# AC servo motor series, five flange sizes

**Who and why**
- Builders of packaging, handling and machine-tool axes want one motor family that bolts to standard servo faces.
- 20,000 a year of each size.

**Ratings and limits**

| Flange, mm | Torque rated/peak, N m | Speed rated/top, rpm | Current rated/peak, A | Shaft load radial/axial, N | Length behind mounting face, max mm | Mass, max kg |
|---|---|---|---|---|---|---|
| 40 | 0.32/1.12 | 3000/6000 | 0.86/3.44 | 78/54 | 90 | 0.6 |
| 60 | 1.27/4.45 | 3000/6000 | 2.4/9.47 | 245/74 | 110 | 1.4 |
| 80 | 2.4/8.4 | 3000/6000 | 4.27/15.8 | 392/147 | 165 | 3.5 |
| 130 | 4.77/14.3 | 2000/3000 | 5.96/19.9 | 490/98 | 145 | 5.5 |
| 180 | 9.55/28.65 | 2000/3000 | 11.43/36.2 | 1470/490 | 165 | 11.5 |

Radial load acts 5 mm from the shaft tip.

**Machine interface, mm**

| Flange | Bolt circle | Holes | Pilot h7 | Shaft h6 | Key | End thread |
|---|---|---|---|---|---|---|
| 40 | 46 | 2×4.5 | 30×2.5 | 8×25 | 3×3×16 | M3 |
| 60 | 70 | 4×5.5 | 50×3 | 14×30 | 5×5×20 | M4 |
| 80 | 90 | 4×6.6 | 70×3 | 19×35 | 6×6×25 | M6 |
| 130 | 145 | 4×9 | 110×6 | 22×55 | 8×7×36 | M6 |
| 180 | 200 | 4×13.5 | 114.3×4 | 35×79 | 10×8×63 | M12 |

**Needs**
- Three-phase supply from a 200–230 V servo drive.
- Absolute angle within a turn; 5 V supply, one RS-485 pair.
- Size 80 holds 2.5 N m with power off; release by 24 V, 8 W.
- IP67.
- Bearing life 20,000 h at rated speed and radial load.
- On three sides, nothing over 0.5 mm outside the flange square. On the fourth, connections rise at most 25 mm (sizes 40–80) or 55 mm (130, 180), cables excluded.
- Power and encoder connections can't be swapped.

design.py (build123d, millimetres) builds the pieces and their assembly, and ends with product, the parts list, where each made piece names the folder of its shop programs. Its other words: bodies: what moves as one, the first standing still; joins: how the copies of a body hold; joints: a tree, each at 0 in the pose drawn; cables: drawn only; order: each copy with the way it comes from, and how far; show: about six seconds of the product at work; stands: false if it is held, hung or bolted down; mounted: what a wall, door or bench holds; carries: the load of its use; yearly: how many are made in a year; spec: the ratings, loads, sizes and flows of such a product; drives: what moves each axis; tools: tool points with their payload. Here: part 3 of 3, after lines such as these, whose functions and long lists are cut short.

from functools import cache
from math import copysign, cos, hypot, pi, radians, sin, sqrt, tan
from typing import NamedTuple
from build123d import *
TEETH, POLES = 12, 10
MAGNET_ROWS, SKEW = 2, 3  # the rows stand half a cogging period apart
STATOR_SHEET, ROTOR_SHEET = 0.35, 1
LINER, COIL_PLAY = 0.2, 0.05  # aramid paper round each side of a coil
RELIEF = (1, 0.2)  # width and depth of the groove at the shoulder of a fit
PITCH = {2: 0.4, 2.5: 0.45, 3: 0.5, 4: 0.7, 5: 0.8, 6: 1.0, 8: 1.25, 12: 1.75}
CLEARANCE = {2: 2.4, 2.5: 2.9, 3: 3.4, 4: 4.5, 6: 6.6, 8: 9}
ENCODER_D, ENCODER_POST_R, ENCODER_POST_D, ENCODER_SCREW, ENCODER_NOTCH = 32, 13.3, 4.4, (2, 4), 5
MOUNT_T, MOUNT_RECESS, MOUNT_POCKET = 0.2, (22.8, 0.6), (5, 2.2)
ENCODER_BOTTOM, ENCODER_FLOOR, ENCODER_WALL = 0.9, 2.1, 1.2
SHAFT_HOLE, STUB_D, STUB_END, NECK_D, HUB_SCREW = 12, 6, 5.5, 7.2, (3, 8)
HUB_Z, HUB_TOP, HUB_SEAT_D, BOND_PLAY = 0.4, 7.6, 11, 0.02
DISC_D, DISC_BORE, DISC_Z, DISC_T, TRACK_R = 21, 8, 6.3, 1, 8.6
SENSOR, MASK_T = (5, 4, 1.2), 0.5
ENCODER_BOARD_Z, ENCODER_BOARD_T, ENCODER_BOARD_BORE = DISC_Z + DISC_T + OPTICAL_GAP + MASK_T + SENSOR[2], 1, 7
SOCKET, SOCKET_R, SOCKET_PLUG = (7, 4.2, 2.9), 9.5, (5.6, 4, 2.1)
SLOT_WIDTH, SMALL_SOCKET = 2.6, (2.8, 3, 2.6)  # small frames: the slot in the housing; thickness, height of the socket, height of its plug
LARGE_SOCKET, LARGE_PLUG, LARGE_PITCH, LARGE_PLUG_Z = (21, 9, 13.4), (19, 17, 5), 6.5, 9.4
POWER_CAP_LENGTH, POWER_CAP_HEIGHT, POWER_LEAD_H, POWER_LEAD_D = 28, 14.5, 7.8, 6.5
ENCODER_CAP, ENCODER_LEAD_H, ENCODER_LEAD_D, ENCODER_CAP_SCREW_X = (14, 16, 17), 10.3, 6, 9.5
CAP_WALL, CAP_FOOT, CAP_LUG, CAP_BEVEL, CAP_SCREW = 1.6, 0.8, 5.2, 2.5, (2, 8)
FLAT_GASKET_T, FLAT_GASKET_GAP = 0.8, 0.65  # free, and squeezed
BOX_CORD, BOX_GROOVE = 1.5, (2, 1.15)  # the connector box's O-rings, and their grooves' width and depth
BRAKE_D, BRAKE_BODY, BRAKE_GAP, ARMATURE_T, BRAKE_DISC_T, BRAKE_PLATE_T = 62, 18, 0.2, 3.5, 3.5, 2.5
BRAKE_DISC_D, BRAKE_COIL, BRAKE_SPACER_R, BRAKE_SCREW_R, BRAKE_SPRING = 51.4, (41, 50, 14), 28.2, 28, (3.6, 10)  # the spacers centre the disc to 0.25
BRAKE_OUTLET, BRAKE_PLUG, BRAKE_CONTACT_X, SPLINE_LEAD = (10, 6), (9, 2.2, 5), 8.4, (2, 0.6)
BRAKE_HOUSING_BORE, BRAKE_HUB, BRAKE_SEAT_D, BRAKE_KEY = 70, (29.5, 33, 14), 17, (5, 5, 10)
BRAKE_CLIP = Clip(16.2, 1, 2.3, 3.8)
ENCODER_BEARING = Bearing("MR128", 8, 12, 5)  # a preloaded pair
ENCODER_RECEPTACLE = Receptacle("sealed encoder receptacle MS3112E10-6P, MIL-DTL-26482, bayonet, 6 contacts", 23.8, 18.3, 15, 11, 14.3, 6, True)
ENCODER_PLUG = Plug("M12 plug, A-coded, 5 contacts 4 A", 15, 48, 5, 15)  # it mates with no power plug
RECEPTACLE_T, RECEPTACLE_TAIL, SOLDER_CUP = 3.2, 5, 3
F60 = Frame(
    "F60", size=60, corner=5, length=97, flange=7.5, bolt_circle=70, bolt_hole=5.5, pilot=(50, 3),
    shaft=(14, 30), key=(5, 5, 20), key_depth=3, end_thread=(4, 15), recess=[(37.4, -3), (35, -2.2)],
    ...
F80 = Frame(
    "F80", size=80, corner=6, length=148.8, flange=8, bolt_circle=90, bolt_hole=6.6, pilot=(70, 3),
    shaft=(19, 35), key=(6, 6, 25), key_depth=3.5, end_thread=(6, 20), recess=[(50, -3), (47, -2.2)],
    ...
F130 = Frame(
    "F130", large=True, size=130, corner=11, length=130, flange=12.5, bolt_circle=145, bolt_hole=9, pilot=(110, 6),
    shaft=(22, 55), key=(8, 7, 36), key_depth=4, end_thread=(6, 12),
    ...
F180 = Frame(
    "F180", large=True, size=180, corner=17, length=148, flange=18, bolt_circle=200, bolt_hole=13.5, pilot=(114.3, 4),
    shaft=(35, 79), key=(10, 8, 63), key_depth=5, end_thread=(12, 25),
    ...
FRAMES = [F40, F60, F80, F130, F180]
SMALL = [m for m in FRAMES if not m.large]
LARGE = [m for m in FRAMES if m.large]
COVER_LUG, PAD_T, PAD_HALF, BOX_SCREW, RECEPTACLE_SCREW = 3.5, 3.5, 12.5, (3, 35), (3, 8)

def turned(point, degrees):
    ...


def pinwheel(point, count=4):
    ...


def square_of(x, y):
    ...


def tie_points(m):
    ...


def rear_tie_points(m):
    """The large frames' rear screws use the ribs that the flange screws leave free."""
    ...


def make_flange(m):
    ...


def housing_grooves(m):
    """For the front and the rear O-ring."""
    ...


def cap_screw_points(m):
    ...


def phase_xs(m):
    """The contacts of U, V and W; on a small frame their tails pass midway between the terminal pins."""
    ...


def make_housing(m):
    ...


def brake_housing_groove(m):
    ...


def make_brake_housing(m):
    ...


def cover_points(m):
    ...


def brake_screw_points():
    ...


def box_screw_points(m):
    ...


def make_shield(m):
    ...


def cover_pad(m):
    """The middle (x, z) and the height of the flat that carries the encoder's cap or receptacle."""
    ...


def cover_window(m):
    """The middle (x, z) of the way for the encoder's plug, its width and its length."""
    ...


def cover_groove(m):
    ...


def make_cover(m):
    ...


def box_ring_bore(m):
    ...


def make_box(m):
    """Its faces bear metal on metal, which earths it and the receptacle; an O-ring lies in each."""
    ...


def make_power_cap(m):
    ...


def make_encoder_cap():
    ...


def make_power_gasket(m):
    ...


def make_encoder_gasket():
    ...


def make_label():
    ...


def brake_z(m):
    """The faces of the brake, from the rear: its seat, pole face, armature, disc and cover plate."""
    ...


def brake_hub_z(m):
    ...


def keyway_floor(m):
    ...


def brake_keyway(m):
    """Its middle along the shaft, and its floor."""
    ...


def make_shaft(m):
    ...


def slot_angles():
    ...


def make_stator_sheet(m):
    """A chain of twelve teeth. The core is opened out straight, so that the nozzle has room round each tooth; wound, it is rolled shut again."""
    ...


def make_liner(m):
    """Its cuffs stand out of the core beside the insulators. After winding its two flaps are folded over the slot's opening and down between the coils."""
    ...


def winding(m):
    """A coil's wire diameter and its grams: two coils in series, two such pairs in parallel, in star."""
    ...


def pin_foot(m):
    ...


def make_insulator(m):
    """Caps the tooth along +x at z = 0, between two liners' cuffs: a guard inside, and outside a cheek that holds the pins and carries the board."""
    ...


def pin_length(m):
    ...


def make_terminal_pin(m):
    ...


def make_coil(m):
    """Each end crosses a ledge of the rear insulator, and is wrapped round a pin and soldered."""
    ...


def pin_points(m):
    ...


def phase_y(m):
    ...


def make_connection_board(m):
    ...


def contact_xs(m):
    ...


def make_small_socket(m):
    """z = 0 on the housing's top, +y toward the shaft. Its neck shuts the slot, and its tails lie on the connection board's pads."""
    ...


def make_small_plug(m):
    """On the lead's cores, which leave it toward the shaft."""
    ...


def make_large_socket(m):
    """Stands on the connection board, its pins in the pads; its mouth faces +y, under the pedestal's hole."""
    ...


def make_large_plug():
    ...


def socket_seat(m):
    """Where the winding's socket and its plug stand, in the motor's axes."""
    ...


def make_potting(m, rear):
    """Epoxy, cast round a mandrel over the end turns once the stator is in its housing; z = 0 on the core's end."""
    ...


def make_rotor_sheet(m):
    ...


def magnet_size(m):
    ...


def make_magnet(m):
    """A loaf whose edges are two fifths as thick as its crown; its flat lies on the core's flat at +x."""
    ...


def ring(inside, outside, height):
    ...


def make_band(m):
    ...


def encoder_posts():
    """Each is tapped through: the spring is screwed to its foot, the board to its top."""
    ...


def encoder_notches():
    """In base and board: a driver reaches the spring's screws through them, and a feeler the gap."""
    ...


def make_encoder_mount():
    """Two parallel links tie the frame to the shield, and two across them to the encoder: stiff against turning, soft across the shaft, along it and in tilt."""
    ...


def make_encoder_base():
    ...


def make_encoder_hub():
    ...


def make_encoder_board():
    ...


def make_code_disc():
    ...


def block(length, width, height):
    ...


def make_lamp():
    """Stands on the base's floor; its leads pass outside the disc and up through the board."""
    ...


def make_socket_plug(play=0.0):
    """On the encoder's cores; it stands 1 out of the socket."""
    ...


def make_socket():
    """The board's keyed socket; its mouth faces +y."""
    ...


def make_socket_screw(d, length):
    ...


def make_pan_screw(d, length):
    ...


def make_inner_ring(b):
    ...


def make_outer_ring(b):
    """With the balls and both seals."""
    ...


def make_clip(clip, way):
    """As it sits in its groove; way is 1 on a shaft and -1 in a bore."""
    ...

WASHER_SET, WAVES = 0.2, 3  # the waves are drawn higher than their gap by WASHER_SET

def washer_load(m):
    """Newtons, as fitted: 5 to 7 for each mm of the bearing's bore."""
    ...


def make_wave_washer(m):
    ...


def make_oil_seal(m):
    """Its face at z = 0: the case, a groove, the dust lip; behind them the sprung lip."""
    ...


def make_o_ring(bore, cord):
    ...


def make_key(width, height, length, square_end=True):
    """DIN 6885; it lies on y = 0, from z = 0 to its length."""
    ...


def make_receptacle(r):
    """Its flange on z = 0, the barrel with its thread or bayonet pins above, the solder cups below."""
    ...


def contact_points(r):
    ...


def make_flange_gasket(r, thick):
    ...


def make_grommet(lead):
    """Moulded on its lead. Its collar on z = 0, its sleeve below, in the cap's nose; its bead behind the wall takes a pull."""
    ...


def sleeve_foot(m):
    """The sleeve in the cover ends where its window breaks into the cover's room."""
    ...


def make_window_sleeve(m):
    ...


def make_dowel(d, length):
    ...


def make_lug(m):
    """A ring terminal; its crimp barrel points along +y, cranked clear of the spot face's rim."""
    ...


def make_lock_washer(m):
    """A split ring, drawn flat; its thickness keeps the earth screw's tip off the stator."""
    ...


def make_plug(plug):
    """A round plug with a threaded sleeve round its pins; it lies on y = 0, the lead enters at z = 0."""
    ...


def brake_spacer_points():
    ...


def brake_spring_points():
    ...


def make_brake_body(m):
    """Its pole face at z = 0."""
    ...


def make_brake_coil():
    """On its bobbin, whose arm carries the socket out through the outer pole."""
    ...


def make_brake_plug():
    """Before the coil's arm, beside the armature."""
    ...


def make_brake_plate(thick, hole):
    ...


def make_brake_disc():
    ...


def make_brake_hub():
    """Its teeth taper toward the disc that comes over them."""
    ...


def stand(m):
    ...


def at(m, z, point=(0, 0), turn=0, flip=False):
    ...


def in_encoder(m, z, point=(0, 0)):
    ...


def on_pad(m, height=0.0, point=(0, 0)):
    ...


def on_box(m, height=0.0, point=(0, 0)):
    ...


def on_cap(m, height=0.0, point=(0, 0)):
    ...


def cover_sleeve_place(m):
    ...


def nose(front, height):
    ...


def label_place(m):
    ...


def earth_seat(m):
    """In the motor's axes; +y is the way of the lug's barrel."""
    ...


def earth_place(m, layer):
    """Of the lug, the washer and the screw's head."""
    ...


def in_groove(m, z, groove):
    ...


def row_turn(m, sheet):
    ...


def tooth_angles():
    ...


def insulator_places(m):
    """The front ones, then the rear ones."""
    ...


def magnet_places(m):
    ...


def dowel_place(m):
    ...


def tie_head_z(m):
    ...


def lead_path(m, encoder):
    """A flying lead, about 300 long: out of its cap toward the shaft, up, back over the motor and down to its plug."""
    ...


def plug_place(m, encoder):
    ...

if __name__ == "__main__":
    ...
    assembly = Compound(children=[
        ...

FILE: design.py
        *[at(F60, tie_head_z(F60), p) * make_socket_screw(*F60.tie_screw) for p in rear_tie_points(F60)],  # F60 shield screw
        *[at(F60, F60.cover_z + COVER_LUG, p) * make_socket_screw(*F60.cover_screw) for p in cover_points(F60)],  # F60 cover screw
        cover_sleeve_place(F60) * make_window_sleeve(F60),  # F60 encoder wire sleeve-1
        on_cap(F60) * make_power_cap(F60),  # F60 power cap-1
        on_cap(F60) * make_power_gasket(F60),  # F60 power gasket-1
        plug_place(F60, False) * make_plug(F60.plug),  # F60 power plug-1
        at(F80, 0) * make_flange(F80),  # F80 flange-1
        at(F80, F80.flange) * make_housing(F80),  # F80 housing-1
        at(F80, F80.shield_z) * make_shield(F80),  # F80 rear shield-1
        at(F80, F80.cover_z) * make_cover(F80),  # F80 encoder cover-1
        at(F80, 0) * make_shaft(F80),  # F80 shaft-1
        at(F80, -F80.shaft[1], (0, keyway_floor(F80))) * make_key(*F80.key),  # F80 key-1
        at(F80, F80.seal_z) * make_oil_seal(F80),  # F80 oil seal-1
        at(F80, F80.bearing_z) * make_inner_ring(F80.front),  # F80 front inner ring-1
        at(F80, F80.bearing_z) * make_outer_ring(F80.front),  # F80 front outer ring-1
        at(F80, F80.rear_z) * make_inner_ring(F80.rear),  # F80 rear inner ring-1
        at(F80, F80.rear_z) * make_outer_ring(F80.rear),  # F80 rear outer ring-1
        at(F80, F80.bearing_end) * make_clip(F80.bore_clip, -1),  # F80 bore clip-1
        at(F80, F80.bearing_z - F80.shaft_clip.thick) * make_clip(F80.shaft_clip, 1),  # F80 shaft clip-1
        at(F80, F80.rear_z + F80.rear.width - WASHER_SET / 2) * make_wave_washer(F80),  # F80 wave washer-1
        in_groove(F80, F80.flange, housing_grooves(F80)[0]) * make_o_ring(F80.front_bore, F80.cord),  # F80 front O ring-1
        in_groove(F80, F80.flange, housing_grooves(F80)[1]) * make_o_ring(F80.stator, F80.cord),  # F80 rear O ring-1
        in_groove(F80, F80.cover_z, cover_groove(F80)) * make_o_ring(F80.cover_bore, F80.cord),  # F80 cover O ring-1
        *[at(F80, F80.stack_z + k * STATOR_SHEET) * make_stator_sheet(F80) for k in range(F80.sheets)],  # F80 stator sheet
        dowel_place(F80) * make_dowel(*F80.dowel),  # F80 stator dowel-1

        *[at(F80, F80.stack_z, turn=a) * make_liner(F80) for a in slot_angles()],  # F80 slot liner
        *[place * make_insulator(F80) for place in insulator_places(F80)],  # F80 insulator
        *[at(F80, F80.core_end + pin_foot(F80), p) * make_terminal_pin(F80) for p in pin_points(F80)],  # F80 terminal pin
        *[at(F80, F80.core_end, turn=a) * make_coil(F80) for a in tooth_angles()],  # F80 coil
        at(F80, F80.board_z) * make_connection_board(F80),  # F80 connection board-1
        stand(F80) * socket_seat(F80) * make_small_socket(F80),  # F80 winding socket-1
        stand(F80) * socket_seat(F80) * make_small_plug(F80),  # F80 winding plug-1
        at(F80, F80.stack_z, flip=True) * make_potting(F80, False),  # F80 front potting-1
        at(F80, F80.core_end) * make_potting(F80, True),  # F80 rear potting-1
        earth_place(F80, 0) * make_lug(F80),  # F80 earth lug-1
        earth_place(F80, 1) * make_lock_washer(F80),  # F80 earth washer-1
        earth_place(F80, 2) * make_pan_screw(*F80.earth_screw),  # F80 earth screw-1
        *[at(F80, F80.stack_z + k * ROTOR_SHEET, turn=row_turn(F80, k)) * make_rotor_sheet(F80) for k in range(F80.rotor_sheets)],  # F80 rotor sheet
        *[at(F80, z, turn=a) * make_magnet(F80) for z, a in magnet_places(F80)],  # F80 magnet
        at(F80, F80.stack_z) * make_band(F80),  # F80 magnet band-1
        *[at(F80, tie_head_z(F80), p) * make_socket_screw(*F80.tie_screw) for p in rear_tie_points(F80)],  # F80 shield screw
        *[at(F80, F80.cover_z + COVER_LUG, p) * make_socket_screw(*F80.cover_screw) for p in cover_points(F80)],  # F80 cover screw
        cover_sleeve_place(F80) * make_window_sleeve(F80),  # F80 encoder wire sleeve-1
        on_cap(F80) * make_power_cap(F80),  # F80 power cap-1
        on_cap(F80) * make_power_gasket(F80),  # F80 power gasket-1
        plug_place(F80, False) * make_plug(F80.plug),  # F80 power plug-1
        at(F80, F80.housing_end) * make_brake_housing(F80),  # F80 brake housing-1
        in_groove(F80, F80.housing_end, brake_housing_groove(F80)) * make_o_ring(F80.stator, F80.cord),  # F80 rear O ring-2
        at(F80, brake_z(F80)[1]) * make_brake_body(F80),  # F80 brake body-1
        at(F80, brake_z(F80)[1]) * make_brake_coil(),  # F80 brake coil-1
        at(F80, brake_z(F80)[1]) * make_brake_plug(),  # F80 brake plug-1
        *[at(F80, brake_z(F80)[1] - BRAKE_GAP, p) * ring(BRAKE_SPRING[0] - 1.2, *BRAKE_SPRING) for p in brake_spring_points()],  # F80 brake spring
        at(F80, brake_z(F80)[2]) * make_brake_plate(ARMATURE_T, 4.7),  # F80 brake armature-1
        at(F80, brake_z(F80)[3]) * make_brake_disc(),  # F80 brake disc-1
        at(F80, brake_z(F80)[4]) * make_brake_plate(BRAKE_PLATE_T, CLEARANCE[3]),  # F80 brake plate-1
        *[at(F80, brake_z(F80)[3], p) * ring(3.2, 4.5, BRAKE_DISC_T + ARMATURE_T + BRAKE_GAP) for p in brake_spacer_points()],  # F80 brake spacer
        *[at(F80, brake_z(F80)[4], p, flip=True) * make_pan_screw(3, 16) for p in brake_spacer_points()],  # F80 brake plate screw
        *[at(F80, F80.encoder_z, p) * make_socket_screw(3, 20) for p in brake_screw_points()],  # F80 brake screw
        at(F80, brake_hub_z(F80)) * make_brake_hub(),  # F80 brake hub-1
        at(F80, brake_hub_z(F80) + BRAKE_HUB[2]) * make_clip(BRAKE_CLIP, 1),  # F80 brake clip-1
        at(F80, brake_keyway(F80)[0] - BRAKE_KEY[2] / 2, (0, brake_keyway(F80)[1])) * make_key(*BRAKE_KEY, False),  # F80 brake key-1
        at(F130, 0) * make_flange(F130),  # F130 flange-1
        at(F130, F130.flange) * make_housing(F130),  # F130 housing-1
        at(F130, F130.shield_z) * make_shield(F130),  # F130 rear shield-1
        at(F130, 0) * make_shaft(F130),  # F130 shaft-1
        at(F130, -F130.shaft[1], (0, keyway_floor(F130))) * make_key(*F130.key),  # F130 key-1
        at(F130, F130.seal_z) * make_oil_seal(F130),  # F130 oil seal-1
        at(F130, F130.bearing_z) * make_inner_ring(F130.front),  # F130 front inner ring-1
        at(F130, F130.bearing_z) * make_outer_ring(F130.front),  # F130 front outer ring-1
        at(F130, F130.rear_z) * make_inner_ring(F130.rear),  # F130 rear inner ring-1
        at(F130, F130.rear_z) * make_outer_ring(F130.rear),  # F130 rear outer ring-1
        at(F130, F130.bearing_end) * make_clip(F130.bore_clip, -1),  # F130 bore clip-1
        at(F130, F130.bearing_z - F130.shaft_clip.thick) * make_clip(F130.shaft_clip, 1),  # F130 shaft clip-1
        at(F130, F130.rear_z + F130.rear.width - WASHER_SET / 2) * make_wave_washer(F130),  # F130 wave washer-1
        in_groove(F130, F130.flange, housing_grooves(F130)[0]) * make_o_ring(F130.front_bore, F130.cord),  # F130 front O ring-1
        in_groove(F130, F130.flange, housing_grooves(F130)[1]) * make_o_ring(F130.stator, F130.cord),  # F130 rear O ring-1
        in_groove(F130, F130.cover_z, cover_groove(F130)) * make_o_ring(F130.cover_bore, F130.cord),  # F130 cover O ring-1
        *[at(F130, F130.stack_z + k * STATOR_SHEET) * make_stator_sheet(F130) for k in range(F130.sheets)],  # F130 stator sheet
        dowel_place(F130) * make_dowel(*F130.dowel),  # F130 stator dowel-1
        *[at(F130, F130.stack_z, turn=a) * make_liner(F130) for a in slot_angles()],  # F130 slot liner
        *[place * make_insulator(F130) for place in insulator_places(F130)],  # F130 insulator
        *[at(F130, F130.core_end + pin_foot(F130), p) * make_terminal_pin(F130) for p in pin_points(F130)],  # F130 terminal pin
        *[at(F130, F130.core_end, turn=a) * make_coil(F130) for a in tooth_angles()],  # F130 coil
        at(F130, F130.board_z) * make_connection_board(F130),  # F130 connection board-1
        stand(F130) * socket_seat(F130) * make_large_socket(F130),  # F130 winding socket-1
        stand(F130) * socket_seat(F130) * make_large_plug(),  # F130 winding plug-1
        at(F130, F130.stack_z, flip=True) * make_potting(F130, False),  # F130 front potting-1
        at(F130, F130.core_end) * make_potting(F130, True),  # F130 rear potting-1
        earth_place(F130, 0) * make_lug(F130),  # F130 earth lug-1
        earth_place(F130, 1) * make_lock_washer(F130),  # F130 earth washer-1
        earth_place(F130, 2) * make_pan_screw(*F130.earth_screw),  # F130 earth screw-1
        *[at(F130, F130.stack_z + k * ROTOR_SHEET, turn=row_turn(F130, k)) * make_rotor_sheet(F130) for k in range(F130.rotor_sheets)],  # F130 rotor sheet
        *[at(F130, z, turn=a) * make_magnet(F130) for z, a in magnet_places(F130)],  # F130 magnet
        at(F130, F130.stack_z) * make_band(F130),  # F130 magnet band-1
        *[at(F130, F130.pocket[1], p, flip=True) * make_socket_screw(*F130.tie_screw) for p in tie_points(F130)],  # F130 flange screw
        *[at(F130, tie_head_z(F130), p) * make_socket_screw(*F130.tie_screw) for p in rear_tie_points(F130)],  # F130 shield screw
        *[at(F130, F130.cover_z + COVER_LUG, p) * make_socket_screw(*F130.cover_screw) for p in cover_points(F130)],  # F130 cover screw
        on_box(F130) * make_box(F130),  # F130 connector box-1
        *[on_box(F130, h) * make_o_ring(box_ring_bore(F130), BOX_CORD) for h in (BOX_GROOVE[1] / 2, F130.box_height - BOX_GROOVE[1] / 2)],  # F130 box O ring
        on_box(F130, F130.box_height) * make_receptacle(F130.receptacle),  # F130 power receptacle-1
        at(F180, 0) * make_flange(F180),  # F180 flange-1
        at(F180, F180.flange) * make_housing(F180),  # F180 housing-1
        at(F180, F180.shield_z) * make_shield(F180),  # F180 rear shield-1
        at(F180, 0) * make_shaft(F180),  # F180 shaft-1
        at(F180, -F180.shaft[1], (0, keyway_floor(F180))) * make_key(*F180.key),  # F180 key-1
        at(F180, F180.seal_z) * make_oil_seal(F180),  # F180 oil seal-1
        at(F180, F180.bearing_z) * make_inner_ring(F180.front),  # F180 front inner ring-1
        at(F180, F180.bearing_z) * make_outer_ring(F180.front),  # F180 front outer ring-1
        at(F180, F180.rear_z) * make_inner_ring(F180.rear),  # F180 rear inner ring-1
        at(F180, F180.rear_z) * make_outer_ring(F180.rear),  # F180 rear outer ring-1
        at(F180, F180.bearing_end) * make_clip(F180.bore_clip, -1),  # F180 bore clip-1
        at(F180, F180.bearing_z - F180.shaft_clip.thick) * make_clip(F180.shaft_clip, 1),  # F180 shaft clip-1
        at(F180, F180.rear_z + F180.rear.width - WASHER_SET / 2) * make_wave_washer(F180),  # F180 wave washer-1
        in_groove(F180, F180.flange, housing_grooves(F180)[0]) * make_o_ring(F180.front_bore, F180.cord),  # F180 front O ring-1
        in_groove(F180, F180.flange, housing_grooves(F180)[1]) * make_o_ring(F180.stator, F180.cord),  # F180 rear O ring-1
        in_groove(F180, F180.cover_z, cover_groove(F180)) * make_o_ring(F180.cover_bore, F180.cord),  # F180 cover O ring-1
        *[at(F180, F180.stack_z + k * STATOR_SHEET) * make_stator_sheet(F180) for k in range(F180.sheets)],  # F180 stator sheet
        dowel_place(F180) * make_dowel(*F180.dowel),  # F180 stator dowel-1
        *[at(F180, F180.stack_z, turn=a) * make_liner(F180) for a in slot_angles()],  # F180 slot liner
        *[place * make_insulator(F180) for place in insulator_places(F180)],  # F180 insulator
        *[at(F180, F180.core_end + pin_foot(F180), p) * make_terminal_pin(F180) for p in pin_points(F180)],  # F180 terminal pin
        *[at(F180, F180.core_end, turn=a) * make_coil(F180) for a in tooth_angles()],  # F180 coil
        at(F180, F180.board_z) * make_connection_board(F180),  # F180 connection board-1
        stand(F180) * socket_seat(F180) * make_large_socket(F180),  # F180 winding socket-1
        stand(F180) * socket_seat(F180) * make_large_plug(),  # F180 winding plug-1
        at(F180, F180.stack_z, flip=True) * make_potting(F180, False),  # F180 front potting-1
        at(F180, F180.core_end) * make_potting(F180, True),  # F180 rear potting-1
        earth_place(F180, 0) * make_lug(F180),  # F180 earth lug-1
        earth_place(F180, 1) * make_lock_washer(F180),  # F180 earth washer-1
        earth_place(F180, 2) * make_pan_screw(*F180.earth_screw),  # F180 earth screw-1
        *[at(F180, F180.stack_z + k * ROTOR_SHEET, turn=row_turn(F180, k)) * make_rotor_sheet(F180) for k in range(F180.rotor_sheets)],  # F180 rotor sheet
        *[at(F180, z, turn=a) * make_magnet(F180) for z, a in magnet_places(F180)],  # F180 magnet
        at(F180, F180.stack_z) * make_band(F180),  # F180 magnet band-1
        *[at(F180, F180.pocket[1], p, flip=True) * make_socket_screw(*F180.tie_screw) for p in tie_points(F180)],  # F180 flange screw
        *[at(F180, tie_head_z(F180), p) * make_socket_screw(*F180.tie_screw) for p in rear_tie_points(F180)],  # F180 shield screw
        *[at(F180, F180.cover_z + COVER_LUG, p) * make_socket_screw(*F180.cover_screw) for p in cover_points(F180)],  # F180 cover screw
        on_box(F180) * make_box(F180),  # F180 connector box-1
        *[on_box(F180, h) * make_o_ring(box_ring_bore(F180), BOX_CORD) for h in (BOX_GROOVE[1] / 2, F180.box_height - BOX_GROOVE[1] / 2)],  # F180 box O ring
        on_box(F180, F180.box_height) * make_receptacle(F180.receptacle),  # F180 power receptacle-1
        *[in_encoder(m, 0) * make_encoder_base() for m in FRAMES],  # Encoder base
        *[in_encoder(m, 0) * make_encoder_mount() for m in FRAMES],  # Encoder mount
        *[in_encoder(m, 0, p) * Rotation(180, 0, 0) * make_pan_screw(*ENCODER_SCREW) for m in FRAMES for p in encoder_posts()],  # Base screw
        *[in_encoder(m, MOUNT_T, p) * make_pan_screw(*ENCODER_SCREW) for m in FRAMES for p in encoder_notches()],  # Mount screw
        *[in_encoder(m, HUB_Z) * make_inner_ring(ENCODER_BEARING) for m in FRAMES],  # Encoder inner ring
        *[in_encoder(m, HUB_Z) * make_outer_ring(ENCODER_BEARING) for m in FRAMES],  # Encoder outer ring
        *[in_encoder(m, ENCODER_FLOOR, (0, -TRACK_R)) * make_lamp() for m in FRAMES],  # Encoder lamp
        *[in_encoder(m, 0) * make_encoder_hub() for m in FRAMES],  # Encoder hub
        *[in_encoder(m, DISC_Z) * make_code_disc() for m in FRAMES],  # Code disc
        *[in_encoder(m, HUB_TOP) * make_pan_screw(*HUB_SCREW) for m in FRAMES],  # Hub screw
        *[in_encoder(m, ENCODER_BOARD_Z) * make_encoder_board() for m in FRAMES],  # Encoder board
        *[in_encoder(m, ENCODER_BOARD_Z - SENSOR[2], (0, -TRACK_R)) * block(*SENSOR) for m in FRAMES],  # Light sensor
        *[in_encoder(m, ENCODER_BOARD_Z - SENSOR[2] - MASK_T, (0, -TRACK_R)) * block(*SENSOR[:2], MASK_T) for m in FRAMES],  # Encoder mask
        *[in_encoder(m, ENCODER_BOARD_Z + ENCODER_BOARD_T, (0, SOCKET_R)) * make_socket() for m in FRAMES],  # Encoder socket
        *[in_encoder(m, ENCODER_BOARD_Z + ENCODER_BOARD_T, (0, SOCKET_R)) * make_socket_plug() for m in FRAMES],  # Encoder socket plug
        *[in_encoder(m, ENCODER_BOARD_Z + ENCODER_BOARD_T, p) * make_pan_screw(*ENCODER_SCREW) for m in FRAMES for p in encoder_posts()],  # Encoder screw
        *[label_place(m) * make_label() for m in FRAMES],  # Rating label
        *[on_pad(m) * make_encoder_gasket() for m in SMALL],  # Encoder cap gasket
        *[on_pad(m) * make_encoder_cap() for m in SMALL],  # Encoder cap
        *[on_pad(m, CAP_LUG, (side * ENCODER_CAP_SCREW_X, 0)) * make_pan_screw(*CAP_SCREW) for m in SMALL for side in (1, -1)],  # Encoder cap screw
        *[on_cap(m, CAP_LUG, p) * make_pan_screw(*CAP_SCREW) for m in SMALL for p in cap_screw_points(m)],  # Power cap screw
        *[on_cap(m) * nose(POWER_CAP_LENGTH / 2, POWER_LEAD_H) * make_grommet(POWER_LEAD_D) for m in SMALL],  # Power grommet
        *[on_pad(m) * nose(ENCODER_CAP[1] / 2, ENCODER_LEAD_H) * make_grommet(ENCODER_LEAD_D) for m in SMALL],  # Encoder grommet
        *[plug_place(m, True) * make_plug(ENCODER_PLUG) for m in SMALL],  # Encoder plug
        *[at(m, m.cover_z) * make_cover(LARGE[0]) for m in LARGE],  # Large encoder cover
        *[on_pad(m, (FLAT_GASKET_GAP - FLAT_GASKET_T) / 2) * make_flange_gasket(ENCODER_RECEPTACLE, FLAT_GASKET_T) for m in LARGE],  # Receptacle gasket
        *[on_pad(m, FLAT_GASKET_GAP) * make_receptacle(ENCODER_RECEPTACLE) for m in LARGE],  # Encoder receptacle
        *[on_pad(m, FLAT_GASKET_GAP + RECEPTACLE_T, p) * make_pan_screw(*RECEPTACLE_SCREW) for m in LARGE for p in square_of(*[ENCODER_RECEPTACLE.holes / 2] * 2)],  # Receptacle screw
        *[on_box(m, m.box_height + RECEPTACLE_T, p) * make_pan_screw(*BOX_SCREW) for m in LARGE for p in box_screw_points(m)],  # Box screw
    ])


# ---------------------------------------------------------------- the product
def own(m, piece, count=1):
    """The copies of one of this frame's own pieces."""
    return [f"{m.name} {piece}-{k + 1}" for k in range(count)]


def common(m, piece, among=FRAMES, count=1):
    """This frame's copies of a piece that several frames share."""
    return [f"{piece}-{among.index(m) * count + k + 1}" for k in range(count)]


def made(name, material, finish, **more):
    return {name: {"folder": name.lower().replace(" ", "_"), "material": material, "finish": finish, **more}}


def bought(name, what, finish, material=None, **more):
    return {name: {"bought": what, "finish": finish, **({"material": material} if material else {}), **more}}


def screw(name, standard, size, finish="blackened steel"):
    return bought(name, f"{standard} M{size[0]:g}x{size[1]:g}", finish)


def bearing(name, b):
    weighed = {"6309": (230, 600), "6306": (100, 250)}.get(b.number)
    what = f"deep-groove ball bearing {b.number}-2RS, {b.bore} x {b.d} x {b.width}" if weighed else f"BEARING {b.number}"
    inner, outer = [{"grams": g} for g in weighed] if weighed else ({}, {})
    return bought(f"{name} inner ring", what, "steel", "bearing steel 100Cr6", **inner) | bought(f"{name} outer ring", what, "steel", "bearing steel 100Cr6", **outer)


BLACK, BLACK_PLASTIC, CAST, RESIN = "black paint", "black plastic", "aluminium A380", "PBT-GF30 V0"
SLEEVING = "silicone insulating sleeve, cut to length"
# The stator's sheets are silicon steel, insulated by their coat and bonding varnish; the rotor's carry a steady flux, and are plain steel.
# All screws but the earth screws go in with thread locker, and the stator's dowel with sealant, which no join names


def frame_pieces(m):
    n, (wire, grams), (width, length, thick) = m.name, winding(m), magnet_size(m)
    rubber, tint = ("rubber FKM", "#6b3226 rubber") if m.large else ("rubber NBR", "black rubber")
    connector = f"keyed winding socket with its plug, {len(contact_xs(m))} contacts, 300 V {40 if m.large else 20 if m.brake else 10} A"
    pieces = {
        **made(f"{n} flange", CAST, "aluminium", inside=BLACK),  # its rim and pilot face are painted black too; only the machined faces are bright
        **made(f"{n} housing", "aluminium 6063-T6", BLACK),
        **made(f"{n} rear shield", CAST, BLACK),
        **made(f"{n} shaft", "steel C45", "steel"),
        **made(f"{n} stator sheet", "electrical steel M270-35A", "steel"),
        **made(f"{n} rotor sheet", "steel DC01", "steel"),
        **made(f"{n} insulator", RESIN, "#e8dfc4 plastic"),
        **made(f"{n} connection board", "FR4", "green plastic"),
        **bought(f"{n} coil", f"enamelled copper winding wire {wire:.2f} mm, class F, {m.turns} turns, motor coil", "copper", "copper", grams=grams),
        **bought(f"{n} slot liner", f"aramid paper slot liner {LINER} mm", "#f0e6c8 plastic", "card"),
        **bought(f"{n} terminal pin", f"tinned terminal pin {m.pin:g} x {pin_length(m):g}", "tin", "brass C260"),
        **{k: v for end in ("front", "rear") for k, v in bought(f"{n} {end} potting", "filled epoxy potting resin, class F", "#2b2b2b plastic", "bakelite").items()},
        **{k: v for half in ("socket", "plug") for k, v in bought(f"{n} winding {half}", connector, "white plastic", "PA6").items()},
        **bought(f"{n} earth lug", f"ring terminal M{m.earth_screw[0]}", "tin", "copper"), **screw(f"{n} earth screw", "ISO7045", m.earth_screw, "zinc steel"),
        **bought(f"{n} earth washer", f"spring lock washer DIN 7980 for M{m.earth_screw[0]}, captive on its screw", "zinc steel", "spring steel"),
        **bought(f"{n} magnet", f"NdFeB N48SH rotor magnet {width} x {length:g} x {thick}, nickel plated", "nickel", "steel", grams=round(0.78 * width * length * thick * 7.5e-3, 2)),
        **bought(f"{n} magnet band", "aramid cord in epoxy, wound band", "#d8c35a plastic", "PA6"),
        **bought(f"{n} key", "parallel key DIN 6885 {} x {} x {}, one end round".format(*m.key), "steel", "steel C45"),
        **bought(f"{n} oil seal", f"double-lip shaft seal TC {m.track} x {m.seal[0]} x {m.seal[1]}, {rubber[7:]}", tint, rubber),
        **bearing(f"{n} front", m.front), **bearing(f"{n} rear", m.rear),
        **bought(f"{n} bore clip", f"circlip DIN 472 {m.front.d} x {m.bore_clip.thick}", "blackened steel", "spring steel", flexible=True),
        **bought(f"{n} shaft clip", f"circlip DIN 471 {m.front.bore} x {m.shaft_clip.thick}", "blackened steel", "spring steel", flexible=True),
        **bought(f"{n} wave washer", f"wave spring washer for a {m.rear.d} mm bearing, {WAVES} waves, {m.washer[1]} thick, {m.washer_gap + m.washer[2]:g} high when free, {washer_load(m)} N at {m.washer_gap:g}",
                 "steel", "spring steel", flexible=True),
        **{k: v for where, d in (("front", m.front_bore), ("rear", m.stator), ("cover", m.cover_bore))
           for k, v in bought(f"{n} {where} O ring", f"ORING {d:g}x{m.cord:g}", "black rubber", "rubber NBR").items()},
        **bought(f"{n} stator dowel", "ISO2338 {:g}x{:g}".format(*m.dowel), "steel"),
        **screw(f"{n} shield screw", "ISO4762", m.tie_screw), **screw(f"{n} cover screw", "ISO4762", m.cover_screw),
    }
    if m.large:
        pieces |= {
            **screw(f"{n} flange screw", "ISO4762", m.tie_screw), **made(f"{n} connector box", CAST, BLACK),
            **bought(f"{n} box O ring", f"ORING {box_ring_bore(m):g}x{BOX_CORD:g}", "black rubber", "rubber NBR"),
            **bought(f"{n} power receptacle", m.receptacle.name, "#23231f paint", CAST, grams=round(m.receptacle.flange ** 2 / 30)),
        }
    else:
        pieces |= {
            **made(f"{n} encoder cover", CAST, BLACK), **made(f"{n} power cap", RESIN, BLACK_PLASTIC), **made(f"{n} power gasket", "rubber NBR", "black rubber"),
            **bought(f"{n} encoder wire sleeve", SLEEVING, "#e9e4d6 rubber", "silicone"),
            **bought(f"{n} power plug", f"{m.plug.name}, IP67, moulded on its lead", BLACK_PLASTIC, "PA6", grams=m.plug.grams),
        }
    if m.brake:
        unit = "spring-applied holding brake 24 V 8 W, 2.5 N m"
        seats = [{"male": False, "d": 3, "pitch": PITCH[3], "from": [*p, z], "to": [*p, z + way * 8]}
                 for points, z, way in ((brake_spacer_points(), 0, 1), (brake_screw_points(), BRAKE_BODY, -1)) for p in points]
        pieces |= {
            **made(f"{n} brake housing", "aluminium 6063-T6", BLACK),
            **bought(f"{n} shield screw", "through-bolt M{} x {}, socket head, class 10.9".format(*m.tie_screw), "blackened steel", "steel 42CrMo4",
                     threads=[{"male": True, "d": m.tie_screw[0], "pitch": PITCH[m.tie_screw[0]], "from": [0, 0, 20 - m.tie_screw[1]], "to": [0, 0, -m.tie_screw[1]]}]),
            **bought(f"{n} brake body", unit, "zinc steel", "mild steel S235", threads=seats), **bought(f"{n} brake coil", unit, "copper", "copper", grams=55),
            **bought(f"{n} brake spring", unit, "steel", "spring steel", grams=0.3), **bought(f"{n} brake disc", unit, "#4a3b2c plastic", "bakelite"),
            **{k: v for part in ("armature", "plate", "spacer") for k, v in bought(f"{n} brake {part}", unit, "zinc steel", "mild steel S235").items()},
            **bought(f"{n} brake plug", unit, "white plastic", "PA6"),
            **bought(f"{n} brake hub", f"splined brake hub, bore {BRAKE_SEAT_D} H7 with keyway", "steel", "steel C45"),
            **bought(f"{n} brake clip", f"circlip DIN 471 {BRAKE_SEAT_D} x {BRAKE_CLIP.thick}", "blackened steel", "spring steel", flexible=True),
            **bought(f"{n} brake key", "parallel key DIN 6885 A {} x {} x {}".format(*BRAKE_KEY), "steel", "steel C45"),
            **screw(f"{n} brake plate screw", "ISO7045", (3, 16), "zinc steel"), **screw(f"{n} brake screw", "ISO4762", (3, 20)),
        }
    return pieces


def common_pieces():
    pair, jst = "preloaded pair of ball bearings {}, {} x {} x {} together".format(*ENCODER_BEARING), "JST SH socket with its plug, 5 contacts"
    pieces = {
        **made("Encoder base", "PPS-GF40", BLACK_PLASTIC), **made("Encoder hub", "aluminium 6061-T6", "aluminium"),
        **made("Encoder mount", "stainless spring steel 301", "stainless steel", flexible=True),
        **{k: v for race in ("inner", "outer") for k, v in bought(f"Encoder {race} ring", pair, "steel", "bearing steel 100Cr6").items()},
        **made("Encoder board", "FR4", "green plastic"), **made("Rating label", "PET", "#dcdfe3 plastic"),
        **bought("Encoder lamp", "infrared LED 850 nm 20 mA with collimating lens", "clear", "PC", grams=0.1),
        **bought("Code disc", f"glass code disc {DISC_D} x {DISC_BORE} x {DISC_T}, three chrome vernier tracks of about 512 lines", "clear", "glass"),
        **bought("Encoder mask", "glass reticle with chrome gratings", "clear", "glass"),
        **bought("Light sensor", "photodiode array with amplifiers, 3.3 V", BLACK_PLASTIC, "bakelite", grams=0.1),
        **bought("Encoder socket", jst, "white plastic", "PA6", grams=0.15), **bought("Encoder socket plug", jst, "white plastic", "PA6", grams=0.05),
        **screw("Hub screw", "ISO7045", HUB_SCREW, "zinc steel"),
        **{k: v for where in ("Encoder", "Base", "Mount") for k, v in screw(f"{where} screw", "ISO7045", ENCODER_SCREW, "zinc steel").items()},
    }
    if SMALL:
        pieces |= {
            **made("Encoder cap", RESIN, BLACK_PLASTIC), **made("Encoder cap gasket", "rubber NBR", "black rubber"),
            **screw("Encoder cap screw", "ISO7045", CAP_SCREW), **screw("Power cap screw", "ISO7045", CAP_SCREW),
            **bought("Power grommet", f"strain-relief grommet, moulded on a {POWER_LEAD_D} mm cable", "black rubber", "rubber NBR"),
            **bought("Encoder grommet", f"strain-relief grommet, moulded on a {ENCODER_LEAD_D} mm cable", "black rubber", "rubber NBR"),
            **bought("Encoder plug", f"{ENCODER_PLUG.name}, IP67, moulded on its lead", BLACK_PLASTIC, "PA6", grams=ENCODER_PLUG.grams),
        }
    if LARGE:
        pieces |= {
            **made("Large encoder cover", CAST, BLACK), **bought("Receptacle gasket", f"receptacle gasket, {ENCODER_RECEPTACLE.flange} mm square", "black rubber", "rubber NBR"),
            **bought("Encoder receptacle", ENCODER_RECEPTACLE.name, "#23231f paint", CAST, grams=16),
            **screw("Receptacle screw", "ISO7045", RECEPTACLE_SCREW), **screw("Box screw", "ISO7045", BOX_SCREW),
        }
    return pieces


def world(m, point):
    return [round(v, 3) for v in (stand(m) * Location(point)).position]


def heading(m, way):
    return [round(v, 6) for v in ((stand(m) * Location(way)).position - stand(m).position).normalized()]


def rotor_copies(m):
    single = ["shaft", "key", "front inner ring", "rear inner ring", "shaft clip", "magnet band"] + ["brake disc", "brake hub", "brake key", "brake clip"] * m.brake
    return ([own(m, piece)[0] for piece in single] + own(m, "rotor sheet", m.rotor_sheets) + own(m, "magnet", POLES * MAGNET_ROWS)
            + common(m, "Encoder hub") + common(m, "Encoder inner ring") + common(m, "Code disc") + common(m, "Hub screw"))


def joins(m):
    one, shared = lambda piece: own(m, piece)[0], lambda piece, among=FRAMES: common(m, piece, among)[0]
    stator, rotor, insulators = own(m, "stator sheet", m.sheets), own(m, "rotor sheet", m.rotor_sheets), own(m, "insulator", 2 * TEETH)
    coils, pins, magnets = own(m, "coil", TEETH), own(m, "terminal pin", 2 * TEETH), own(m, "magnet", POLES * MAGNET_ROWS)
    row = m.rotor_sheets // MAGNET_ROWS
    pairs = [
        *[[a, b, "glue"] for stack in (stator, rotor[:row], rotor[row:]) for a, b in zip(stack, stack[1:])],  # bonded stacks
        *[[sheet, one("housing"), "press"] for sheet in stator[round(RELIEF[0] / STATOR_SHEET):]],  # the housing is shrunk on; the first sheets lie over the relief
        [one("stator dowel"), one("housing"), "press"],
        *[[insulator, stator[-(k // TEETH)], "glue"] for k, insulator in enumerate(insulators)],  # by the resin, as are the liners
        *[[liner, stator[0], "glue"] for liner in own(m, "slot liner", TEETH)],
        *[[coil, insulators[TEETH + k], "tie"] for k, coil in enumerate(coils)],
        *[pair for k, pin in enumerate(pins) for pair in ([pin, insulators[TEETH + k // 2], "glue"], [pin, coils[k // 2], "solder"], [pin, one("connection board"), "solder"])],
        [one("winding socket"), one("connection board"), "solder"],
        [one("front potting"), stator[0], "glue"], [one("rear potting"), stator[-1], "glue"],
        *[[sheet, one("shaft"), "press"] for sheet in rotor[round(RELIEF[0] / ROTOR_SHEET):]],  # on the knurl
        *[[magnet, rotor[k // POLES * row + 1], "magnet"] for k, magnet in enumerate(magnets)],
        *[[one("magnet band"), magnet, "glue"] for magnet in magnets],
        *[[one(piece), one("shaft"), "press"] for piece in ["front inner ring", "rear inner ring", "key"] + ["brake hub", "brake key"] * m.brake],
        [one("oil seal"), one("flange"), "press"], [one("bore clip"), one("flange"), "snap"], [one("shaft clip"), one("shaft"), "snap"],
        [shared("Encoder inner ring"), shared("Encoder hub"), "glue"], [shared("Encoder outer ring"), shared("Encoder base"), "glue"],
        [shared("Code disc"), shared("Encoder hub"), "glue"], [shared("Encoder mask"), shared("Light sensor"), "glue"],
        *[[shared(piece), shared("Encoder board"), "solder"] for piece in ("Light sensor", "Encoder socket", "Encoder lamp")],
        [shared("Rating label"), one("housing"), "glue"],
    ]
    if m.brake:
        pairs += [[one("brake clip"), one("shaft"), "snap"]]
    if not m.large:
        pairs += [[shared("Power grommet", SMALL), one("power cap"), "press"], [shared("Encoder grommet", SMALL), shared("Encoder cap", SMALL), "press"],
                  [one("winding socket"), one("housing"), "glue"], [one("encoder wire sleeve"), one("encoder cover"), "glue"]]
    return pairs


def order(m):
    """Stator, rotor, shields and encoder are built aside; then the finished motor is set in its place."""
    rear, front, top = heading(m, (0, 0, 1)), heading(m, (0, 0, -1)), [0, 0, 1]
    far = m.length + m.shaft[1] + 20

    def put(copies, way=None, travel=far):
        return {"put": copies, **({"from": way, "travel": travel} if way else {})}

    def each(pieces, way):
        return [put(own(m, piece), way) for piece in pieces]

    def group(name, steps, way):
        return [{"group": f"{m.name} {name}", "steps": steps}, put([f"@{m.name} {name}"], way)]

    def rings(where):
        return own(m, f"{where} inner ring") + own(m, f"{where} outer ring")

    def shared(piece, way=None, among=FRAMES, count=1):
        return put(common(m, piece, among, count), way)

    def stacked(sheets):
        return [put(sheets[:1]), *[put([sheet], rear) for sheet in sheets[1:]]]

    insulators, magnets, o_rings = own(m, "insulator", 2 * TEETH), own(m, "magnet", POLES * MAGNET_ROWS), own(m, "rear O ring", 1 + m.brake)
    sheets, row, outward = own(m, "rotor sheet", m.rotor_sheets), m.rotor_sheets // MAGNET_ROWS, heading(m, (*turned((0, 1), m.encoder_turn), 0))
    # The coils are wound with the core opened out on its hinges.
    stator = [*stacked(own(m, "stator sheet", m.sheets)), put(own(m, "slot liner", TEETH), rear), put(insulators[:TEETH], front), put(insulators[TEETH:], rear),
              put(own(m, "terminal pin", 2 * TEETH), rear), {"put": own(m, "coil", TEETH), "in_place": "wound"}, *each(["connection board"] + ["winding socket"] * m.large, rear)]
    # Each half of the rotor's core is bonded in a nest that lines up its flats; the press's nest sets the skew between them.
    rotor = [put(own(m, "shaft")), *group("front core", stacked(sheets[:row]), rear), *group("rear core", stacked(sheets[row:]), rear),
             *[put(magnets[first + pole:first + POLES:2], way) for first, way in ((0, front), (POLES, rear)) for pole in (0, 1)], {"put": own(m, "magnet band"), "in_place": "wound"}]
    if m.brake:
        rotor += [*each(["brake key"], top), *each(["brake hub", "brake clip"], rear)]
    # The rear bearing is pressed on by its inner ring while the shaft's tip stands on the anvil; it later passes through the stator's bore.
    rotor += [put(rings("rear"), rear)]
    # The rotor goes into the front bearing between two sleeves, one on each inner ring, so that no balls carry the press's force.
    flange = [put(own(m, "flange")), put(rings("front"), rear), *each(["bore clip"], rear), *group("rotor", rotor, rear), *each(["shaft clip"], front)]
    shield = [put(own(m, "rear shield")), *each(["wave washer"], front)]  # a dab of grease holds it there
    # The dowel is in the housing first, and the stator's groove slides over it. Once potted, a large frame's housing has its rear register bored true to the stator.
    steps = [put(own(m, "housing")), *each(["stator dowel"], top), *group("stator", stator, rear), *each(["winding socket"] * (not m.large), top),
             {"put": own(m, "front potting") + own(m, "rear potting"), "in_place": "poured"}, *each(["front O ring"], front), put(o_rings[:1], rear), *group("drive end", flange, front)]
    if m.large:
        steps += [put(own(m, "flange screw", 4), front)]
    if m.brake:
        brake = [put(own(m, "brake body")), *each(["brake coil"], front), put(own(m, "brake spring", 6), front), put(own(m, "brake spacer", 3), front),
                 *each(["brake armature", "brake disc", "brake plate"], front), put(own(m, "brake plate screw", 3), front)]
        # The brake is plugged in on its slack wires and released with 24 V; the shield finds the bearing first, then the shaft is turned until the hub enters the disc.
        shield += [*group("brake", brake, front), put(own(m, "brake screw", 3), rear), *each(["brake plug"], front)]
        steps += group("brake case", [put(own(m, "brake housing")), put(o_rings[1:], rear)], rear)
    disc = [shared("Encoder hub"), put(common(m, "Encoder inner ring") + common(m, "Encoder outer ring"), front), shared("Code disc", rear)]
    reader = [shared("Encoder board"), shared("Light sensor", front), shared("Encoder mask", front), shared("Encoder socket", rear)]
    encoder = [shared("Encoder base"), shared("Encoder mount", front), shared("Base screw", front, count=2), shared("Encoder lamp", rear),
               *group("disc", disc, rear), *group("reader", reader, rear), shared("Encoder screw", rear, count=2)]
    # The cover is built with its lead or receptacle, and the encoder's plug hangs out of it on slack cores: it is plugged in before the cover goes on.
    if m.large:
        cover = [shared("Large encoder cover", None, LARGE), shared("Receptacle gasket", top, LARGE), shared("Encoder receptacle", top, LARGE), shared("Receptacle screw", top, LARGE, 4)]
    else:
        cover = [put(own(m, "encoder cover")), *each(["encoder wire sleeve"], top), shared("Encoder cap gasket", top, SMALL),
                 *group("encoder exit", [shared("Encoder cap", None, SMALL), shared("Encoder grommet", front, SMALL)], top), shared("Encoder cap screw", top, SMALL, 2)]
    steps += [*group("rear end", shield, rear), put(own(m, "shield screw", m.ties), rear), *group("encoder", encoder, rear), shared("Hub screw", rear), shared("Mount screw", rear, count=2),
              shared("Encoder socket plug", outward), *group("cover", cover + each(["cover O ring"], front), rear), put(own(m, "cover screw", m.ties), rear)]
    # The earth lug and the winding's plug hang on slack cores from the power cap or receptacle, and are fitted from above before it goes on.
    steps += each(["power gasket"] * (not m.large) + ["earth lug", "earth washer", "earth screw", "winding plug"], top)
    if m.large:
        under, over = own(m, "box O ring", 2)
        box = [put(own(m, "connector box")), put([under], [0, 0, -1]), put([over], top), *each(["power receptacle"], top)]
        steps += [*group("box", box, top), shared("Box screw", top, LARGE, 4), shared("Rating label", top)]
    else:
        steps += [*group("power exit", [put(own(m, "power cap")), shared("Power grommet", front, SMALL)], top), shared("Power cap screw", top, SMALL, 4),
                  shared("Rating label", heading(m, (-1, 0, 0)))]
    steps += [*each(["oil seal"], front), *each(["key"], top)]
    return group("motor", steps, top) + ([] if m.large else [put(own(m, "power plug") + common(m, "Encoder plug", SMALL), top)])

def cables(m):
    def cable(d, finish, *points):
        return {"d": d, "finish": finish, "through": [["frame", world(m, p), heading(m, way)] for p, way in points]}

    up, forward, back = (0, 1, 0), (0, 0, -1), (0, 0, 1)
    colours, earth = ("red plastic", "white plastic", "black plastic"), "green plastic"
    cores = ("brown plastic", "blue plastic", "white plastic", "yellow plastic", "grey plastic")  # the encoder's 5 V, ground, data pair and shield
    mouths = [(*turned((2 - k, SOCKET_R + SOCKET[1] / 2 + 1), m.encoder_turn), m.encoder_z + ENCODER_BOARD_Z + ENCODER_BOARD_T + SOCKET[2] / 2) for k in range(len(cores))]
    outward, (x, z, *_), pad = (*turned((0, 1), m.encoder_turn), 0), cover_window(m), cover_pad(m)[2]
    barrel = earth_seat(m) * Pos(0, 1.9 * m.earth_screw[0], 0.45 * m.earth_screw[0])
    lug = tuple(barrel.position), tuple((barrel * Pos(0, 1, 0.8)).position - barrel.position)
    if m.large:
        # The power cores are fine-stranded, and their slack is twisted a turn into the box; that of the encoder's cores lies in a loop in the cover.
        cup_y, foot = m.half + m.box_height - RECEPTACLE_TAIL - SOLDER_CUP, phase_y(m) - LARGE_SOCKET[1] / 2 + 2 + LARGE_PLUG[1]
        starts = [((px, foot, m.board_top + LARGE_PLUG_Z), up) for px in phase_xs(m)] + [lug]

        def in_box(angle, y):
            (u, v), (du, dv) = turned((0.34 * m.receptacle.tail, 0), angle), turned((0, 1), angle)
            return (u, y, m.box_z - v), (du, 0.3, -dv)

        runs = [cable(m.wire, colour, start, *[in_box(90 * (k + n) + 55, m.half + 4 * n) for n in range(4)], ((u, cup_y, m.box_z - v), up))
                for k, (colour, start, (u, v)) in enumerate(zip((*colours, earth), starts, contact_points(m.receptacle)))]
        cups = sorted(((u, pad + FLAT_GASKET_GAP - RECEPTACLE_TAIL - SOLDER_CUP, m.cover_z + z - v) for u, v in contact_points(ENCODER_RECEPTACLE)), reverse=True)
        return runs + [cable(0.8, colour, (mouth, outward), ((-13 - k, 17 + k, mouth[2] - 6), (-0.7, -0.7, 0)), ((-22 - k, 0, mouth[2] - 1), (0, -0.5, 0.9)),
                             ((-13 - k, 12, mouth[2] + 6), (0.7, 0.7, 0)), (cup, up)) for k, (colour, mouth, cup) in enumerate(zip(cores, mouths, cups))]
    power, signal = lead_path(m, False), lead_path(m, True)
    _, y, jacket = power[0][0]
    thick, height, head = SMALL_SOCKET
    # The earth core is the longest: it lies in a loop on the housing, so that the cap can be held aside while its screw goes in.
    bend, near = 3.2 * m.wire, m.dowel_z + 2.5
    loop = [((-bend, m.half + 2, near), (-1, -0.1, 0)), ((-2 * bend, m.half + 1.4, near + bend), back), ((-bend, m.half + 1.4, near + 2 * bend), (1, 0, 0)),
            ((0, m.half + 2.6, near + bend), (0, 0.35, -1))]
    runs = [cable(POWER_LEAD_D, "black rubber", *power), cable(ENCODER_LEAD_D, "black rubber", *signal), cable(m.wire, earth, lug, *loop, ((0, y - 1.9, jacket), forward))]
    # The other cores' slack arches up under each cap's roof.
    ends = [(m.wire, colour, 1.9 * k, y) for colour, k in zip(colours, (1, 0, -1))] + [(1.2, "brown plastic", 1, y + 1.8), (1.2, "blue plastic", -1, y + 1.8)]
    runs += [cable(d, colour, ((px, m.half + height + head / 2, m.slot_z - 1.5 * thick), forward), (((px + end_x) / 2, end_y + 1.6, m.cap_z - 4), forward), ((end_x, end_y, jacket), forward))
             for px, (d, colour, end_x, end_y) in zip(contact_xs(m), ends)]
    if m.brake:  # its wires lie in a loop along the brake housing's wall
        gap, start, end = BRAKE_D / 2 + 1.3, m.board_top + 1.3, brake_z(m)[1] + 1 - BRAKE_PLUG[2]

        def on_wall(side, angle, z):
            return (*turned((0, gap + 0.7), -side * angle), z)

        runs += [cable(1.2, colour, ((side * BRAKE_CONTACT_X, gap, start), back), (on_wall(side, 27, start + 3.2), (side * 0.89, -0.45, 0.1)), (on_wall(side, 42, start + 6.3), back),
                       (on_wall(side, 22, end - 3.6), (-side * 0.93, 0.37, 0.1)), ((side * 2.5, gap, end), back)) for colour, side in (("brown plastic", 1), ("blue plastic", -1))]
    (end_x, end_y, end_z), _ = signal[0]
    return runs + [cable(0.7, colour, (mouth, outward), ((x + u, sleeve_foot(m), m.cover_z + z + 3.2 + v), up), ((x + u, pad + 1, m.cover_z + z + 3.2 + v), up),
                         ((x + u, pad + 9, m.cover_z + z + 4.3 + v), up), ((end_x + u, pad + 13.5 + v, m.cover_z + z + 0.5), forward), ((end_x + u, end_y + v, end_z), forward))
                   for colour, mouth, (u, v) in zip(cores, mouths, sorted(pinwheel((0.62, 0), len(cores)), reverse=True))]


def axis(m):
    return f"{m.name} axis"


product = {
    "name": "AC servo motors, frames 40, 60, 80, 130 and 180",
    "yearly": 20000,
    "pieces": {k: v for m in FRAMES for k, v in frame_pieces(m).items()} | common_pieces(),
    "bodies": {"frame": [own(m, "housing")[0] for m in FRAMES], **{f"{m.name} rotor": rotor_copies(m) for m in FRAMES}},
    "joins": [pair for m in FRAMES for pair in joins(m)],
    "joints": [{"name": axis(m), "type": "hinge", "on": "frame", "moves": f"{m.name} rotor", "at": world(m, (0, 0, m.bearing_z + m.front.width / 2)), "axis": heading(m, (0, 0, -1))} for m in FRAMES],
    "drives": [{"joint": axis(m), "by": own(m, "coil") + own(m, "magnet"), "rated": m.rated, "peak": m.peak, "speed": 6 * m.rpm, "brake": m.brake} for m in FRAMES],
    "tools": [{"on": own(m, "shaft")[0], "at": world(m, (0, 0, 5 - m.shaft[1])), "payload_kg": round(m.radial / 9.81)} for m in FRAMES],
    # Each motor has its own servo drive, in the cabinet; it also stops the motor, takes the torque off and then lets the brake close.
    # The drive's breaker and its current and overload limits are the motor's fuse; the motor has none of its own.
    # Motor rail: 3-phase PWM from 200 to 230 V AC; U red, V white, W black, earth green, by the power lead or receptacle and the winding's socket to the connection board.
    #   rated / peak A: F40 0.86 / 3.44, F60 2.4 / 9.47, F80 4.27 / 15.8, F130 5.96 / 19.9, F180 11.43 / 36.21
    # Encoder rail: 5 V, 0.1 A from the drive, and one RS-485 pair back to it, by the encoder lead or receptacle to the board's socket.
    # Brake rail (F80): 24 V, 0.33 A through the drive's brake relay; brown and blue in the power lead, by the winding's socket to the brake's plug.
    "cables": [run for m in FRAMES for run in cables(m)],
    "order": [step for m in FRAMES for step in order(m)],
    "show": [{"move": {axis(m): 90 for m in FRAMES}, "seconds": 0.8}, {"move": {axis(m): -180 for m in FRAMES}, "seconds": 1.2},
             {"move": {axis(m): 360 * m.rpm / 1500 for m in FRAMES}, "seconds": 3, "steady": True}, {"move": {axis(m): 360 * m.rpm / 1500 - 360 for m in FRAMES}, "seconds": 1}],
    "stands": False,  # in use each flange is bolted to a machine, which also takes its heat
    "mounted": [own(m, "flange")[0] for m in FRAMES],
    "carries": [{"on": own(m, "shaft"), "newtons": m.radial} for m in FRAMES],
    "spec": {
        "grams": sum(m.grams for m in FRAMES), "volts": 220, "ip": 67,  # the flying leads' plugs reach it once they are screwed to their mating halves
        "mates": [[own(m, "flange")[0], f"PCD {m.bolt_circle}"] for m in FRAMES],
        "loads": [load for m in FRAMES for load in (
            {"on": own(m, "shaft")[0], "newtons": m.radial, "way": [0, 0, -1], "at": world(m, (0, 0, 5 - m.shaft[1]))},
            {"on": own(m, "shaft")[0], "newtons": m.axial, "way": heading(m, (0, 0, 1))},
            {"joint": axis(m), "newton_metres": m.peak})],
    },
}
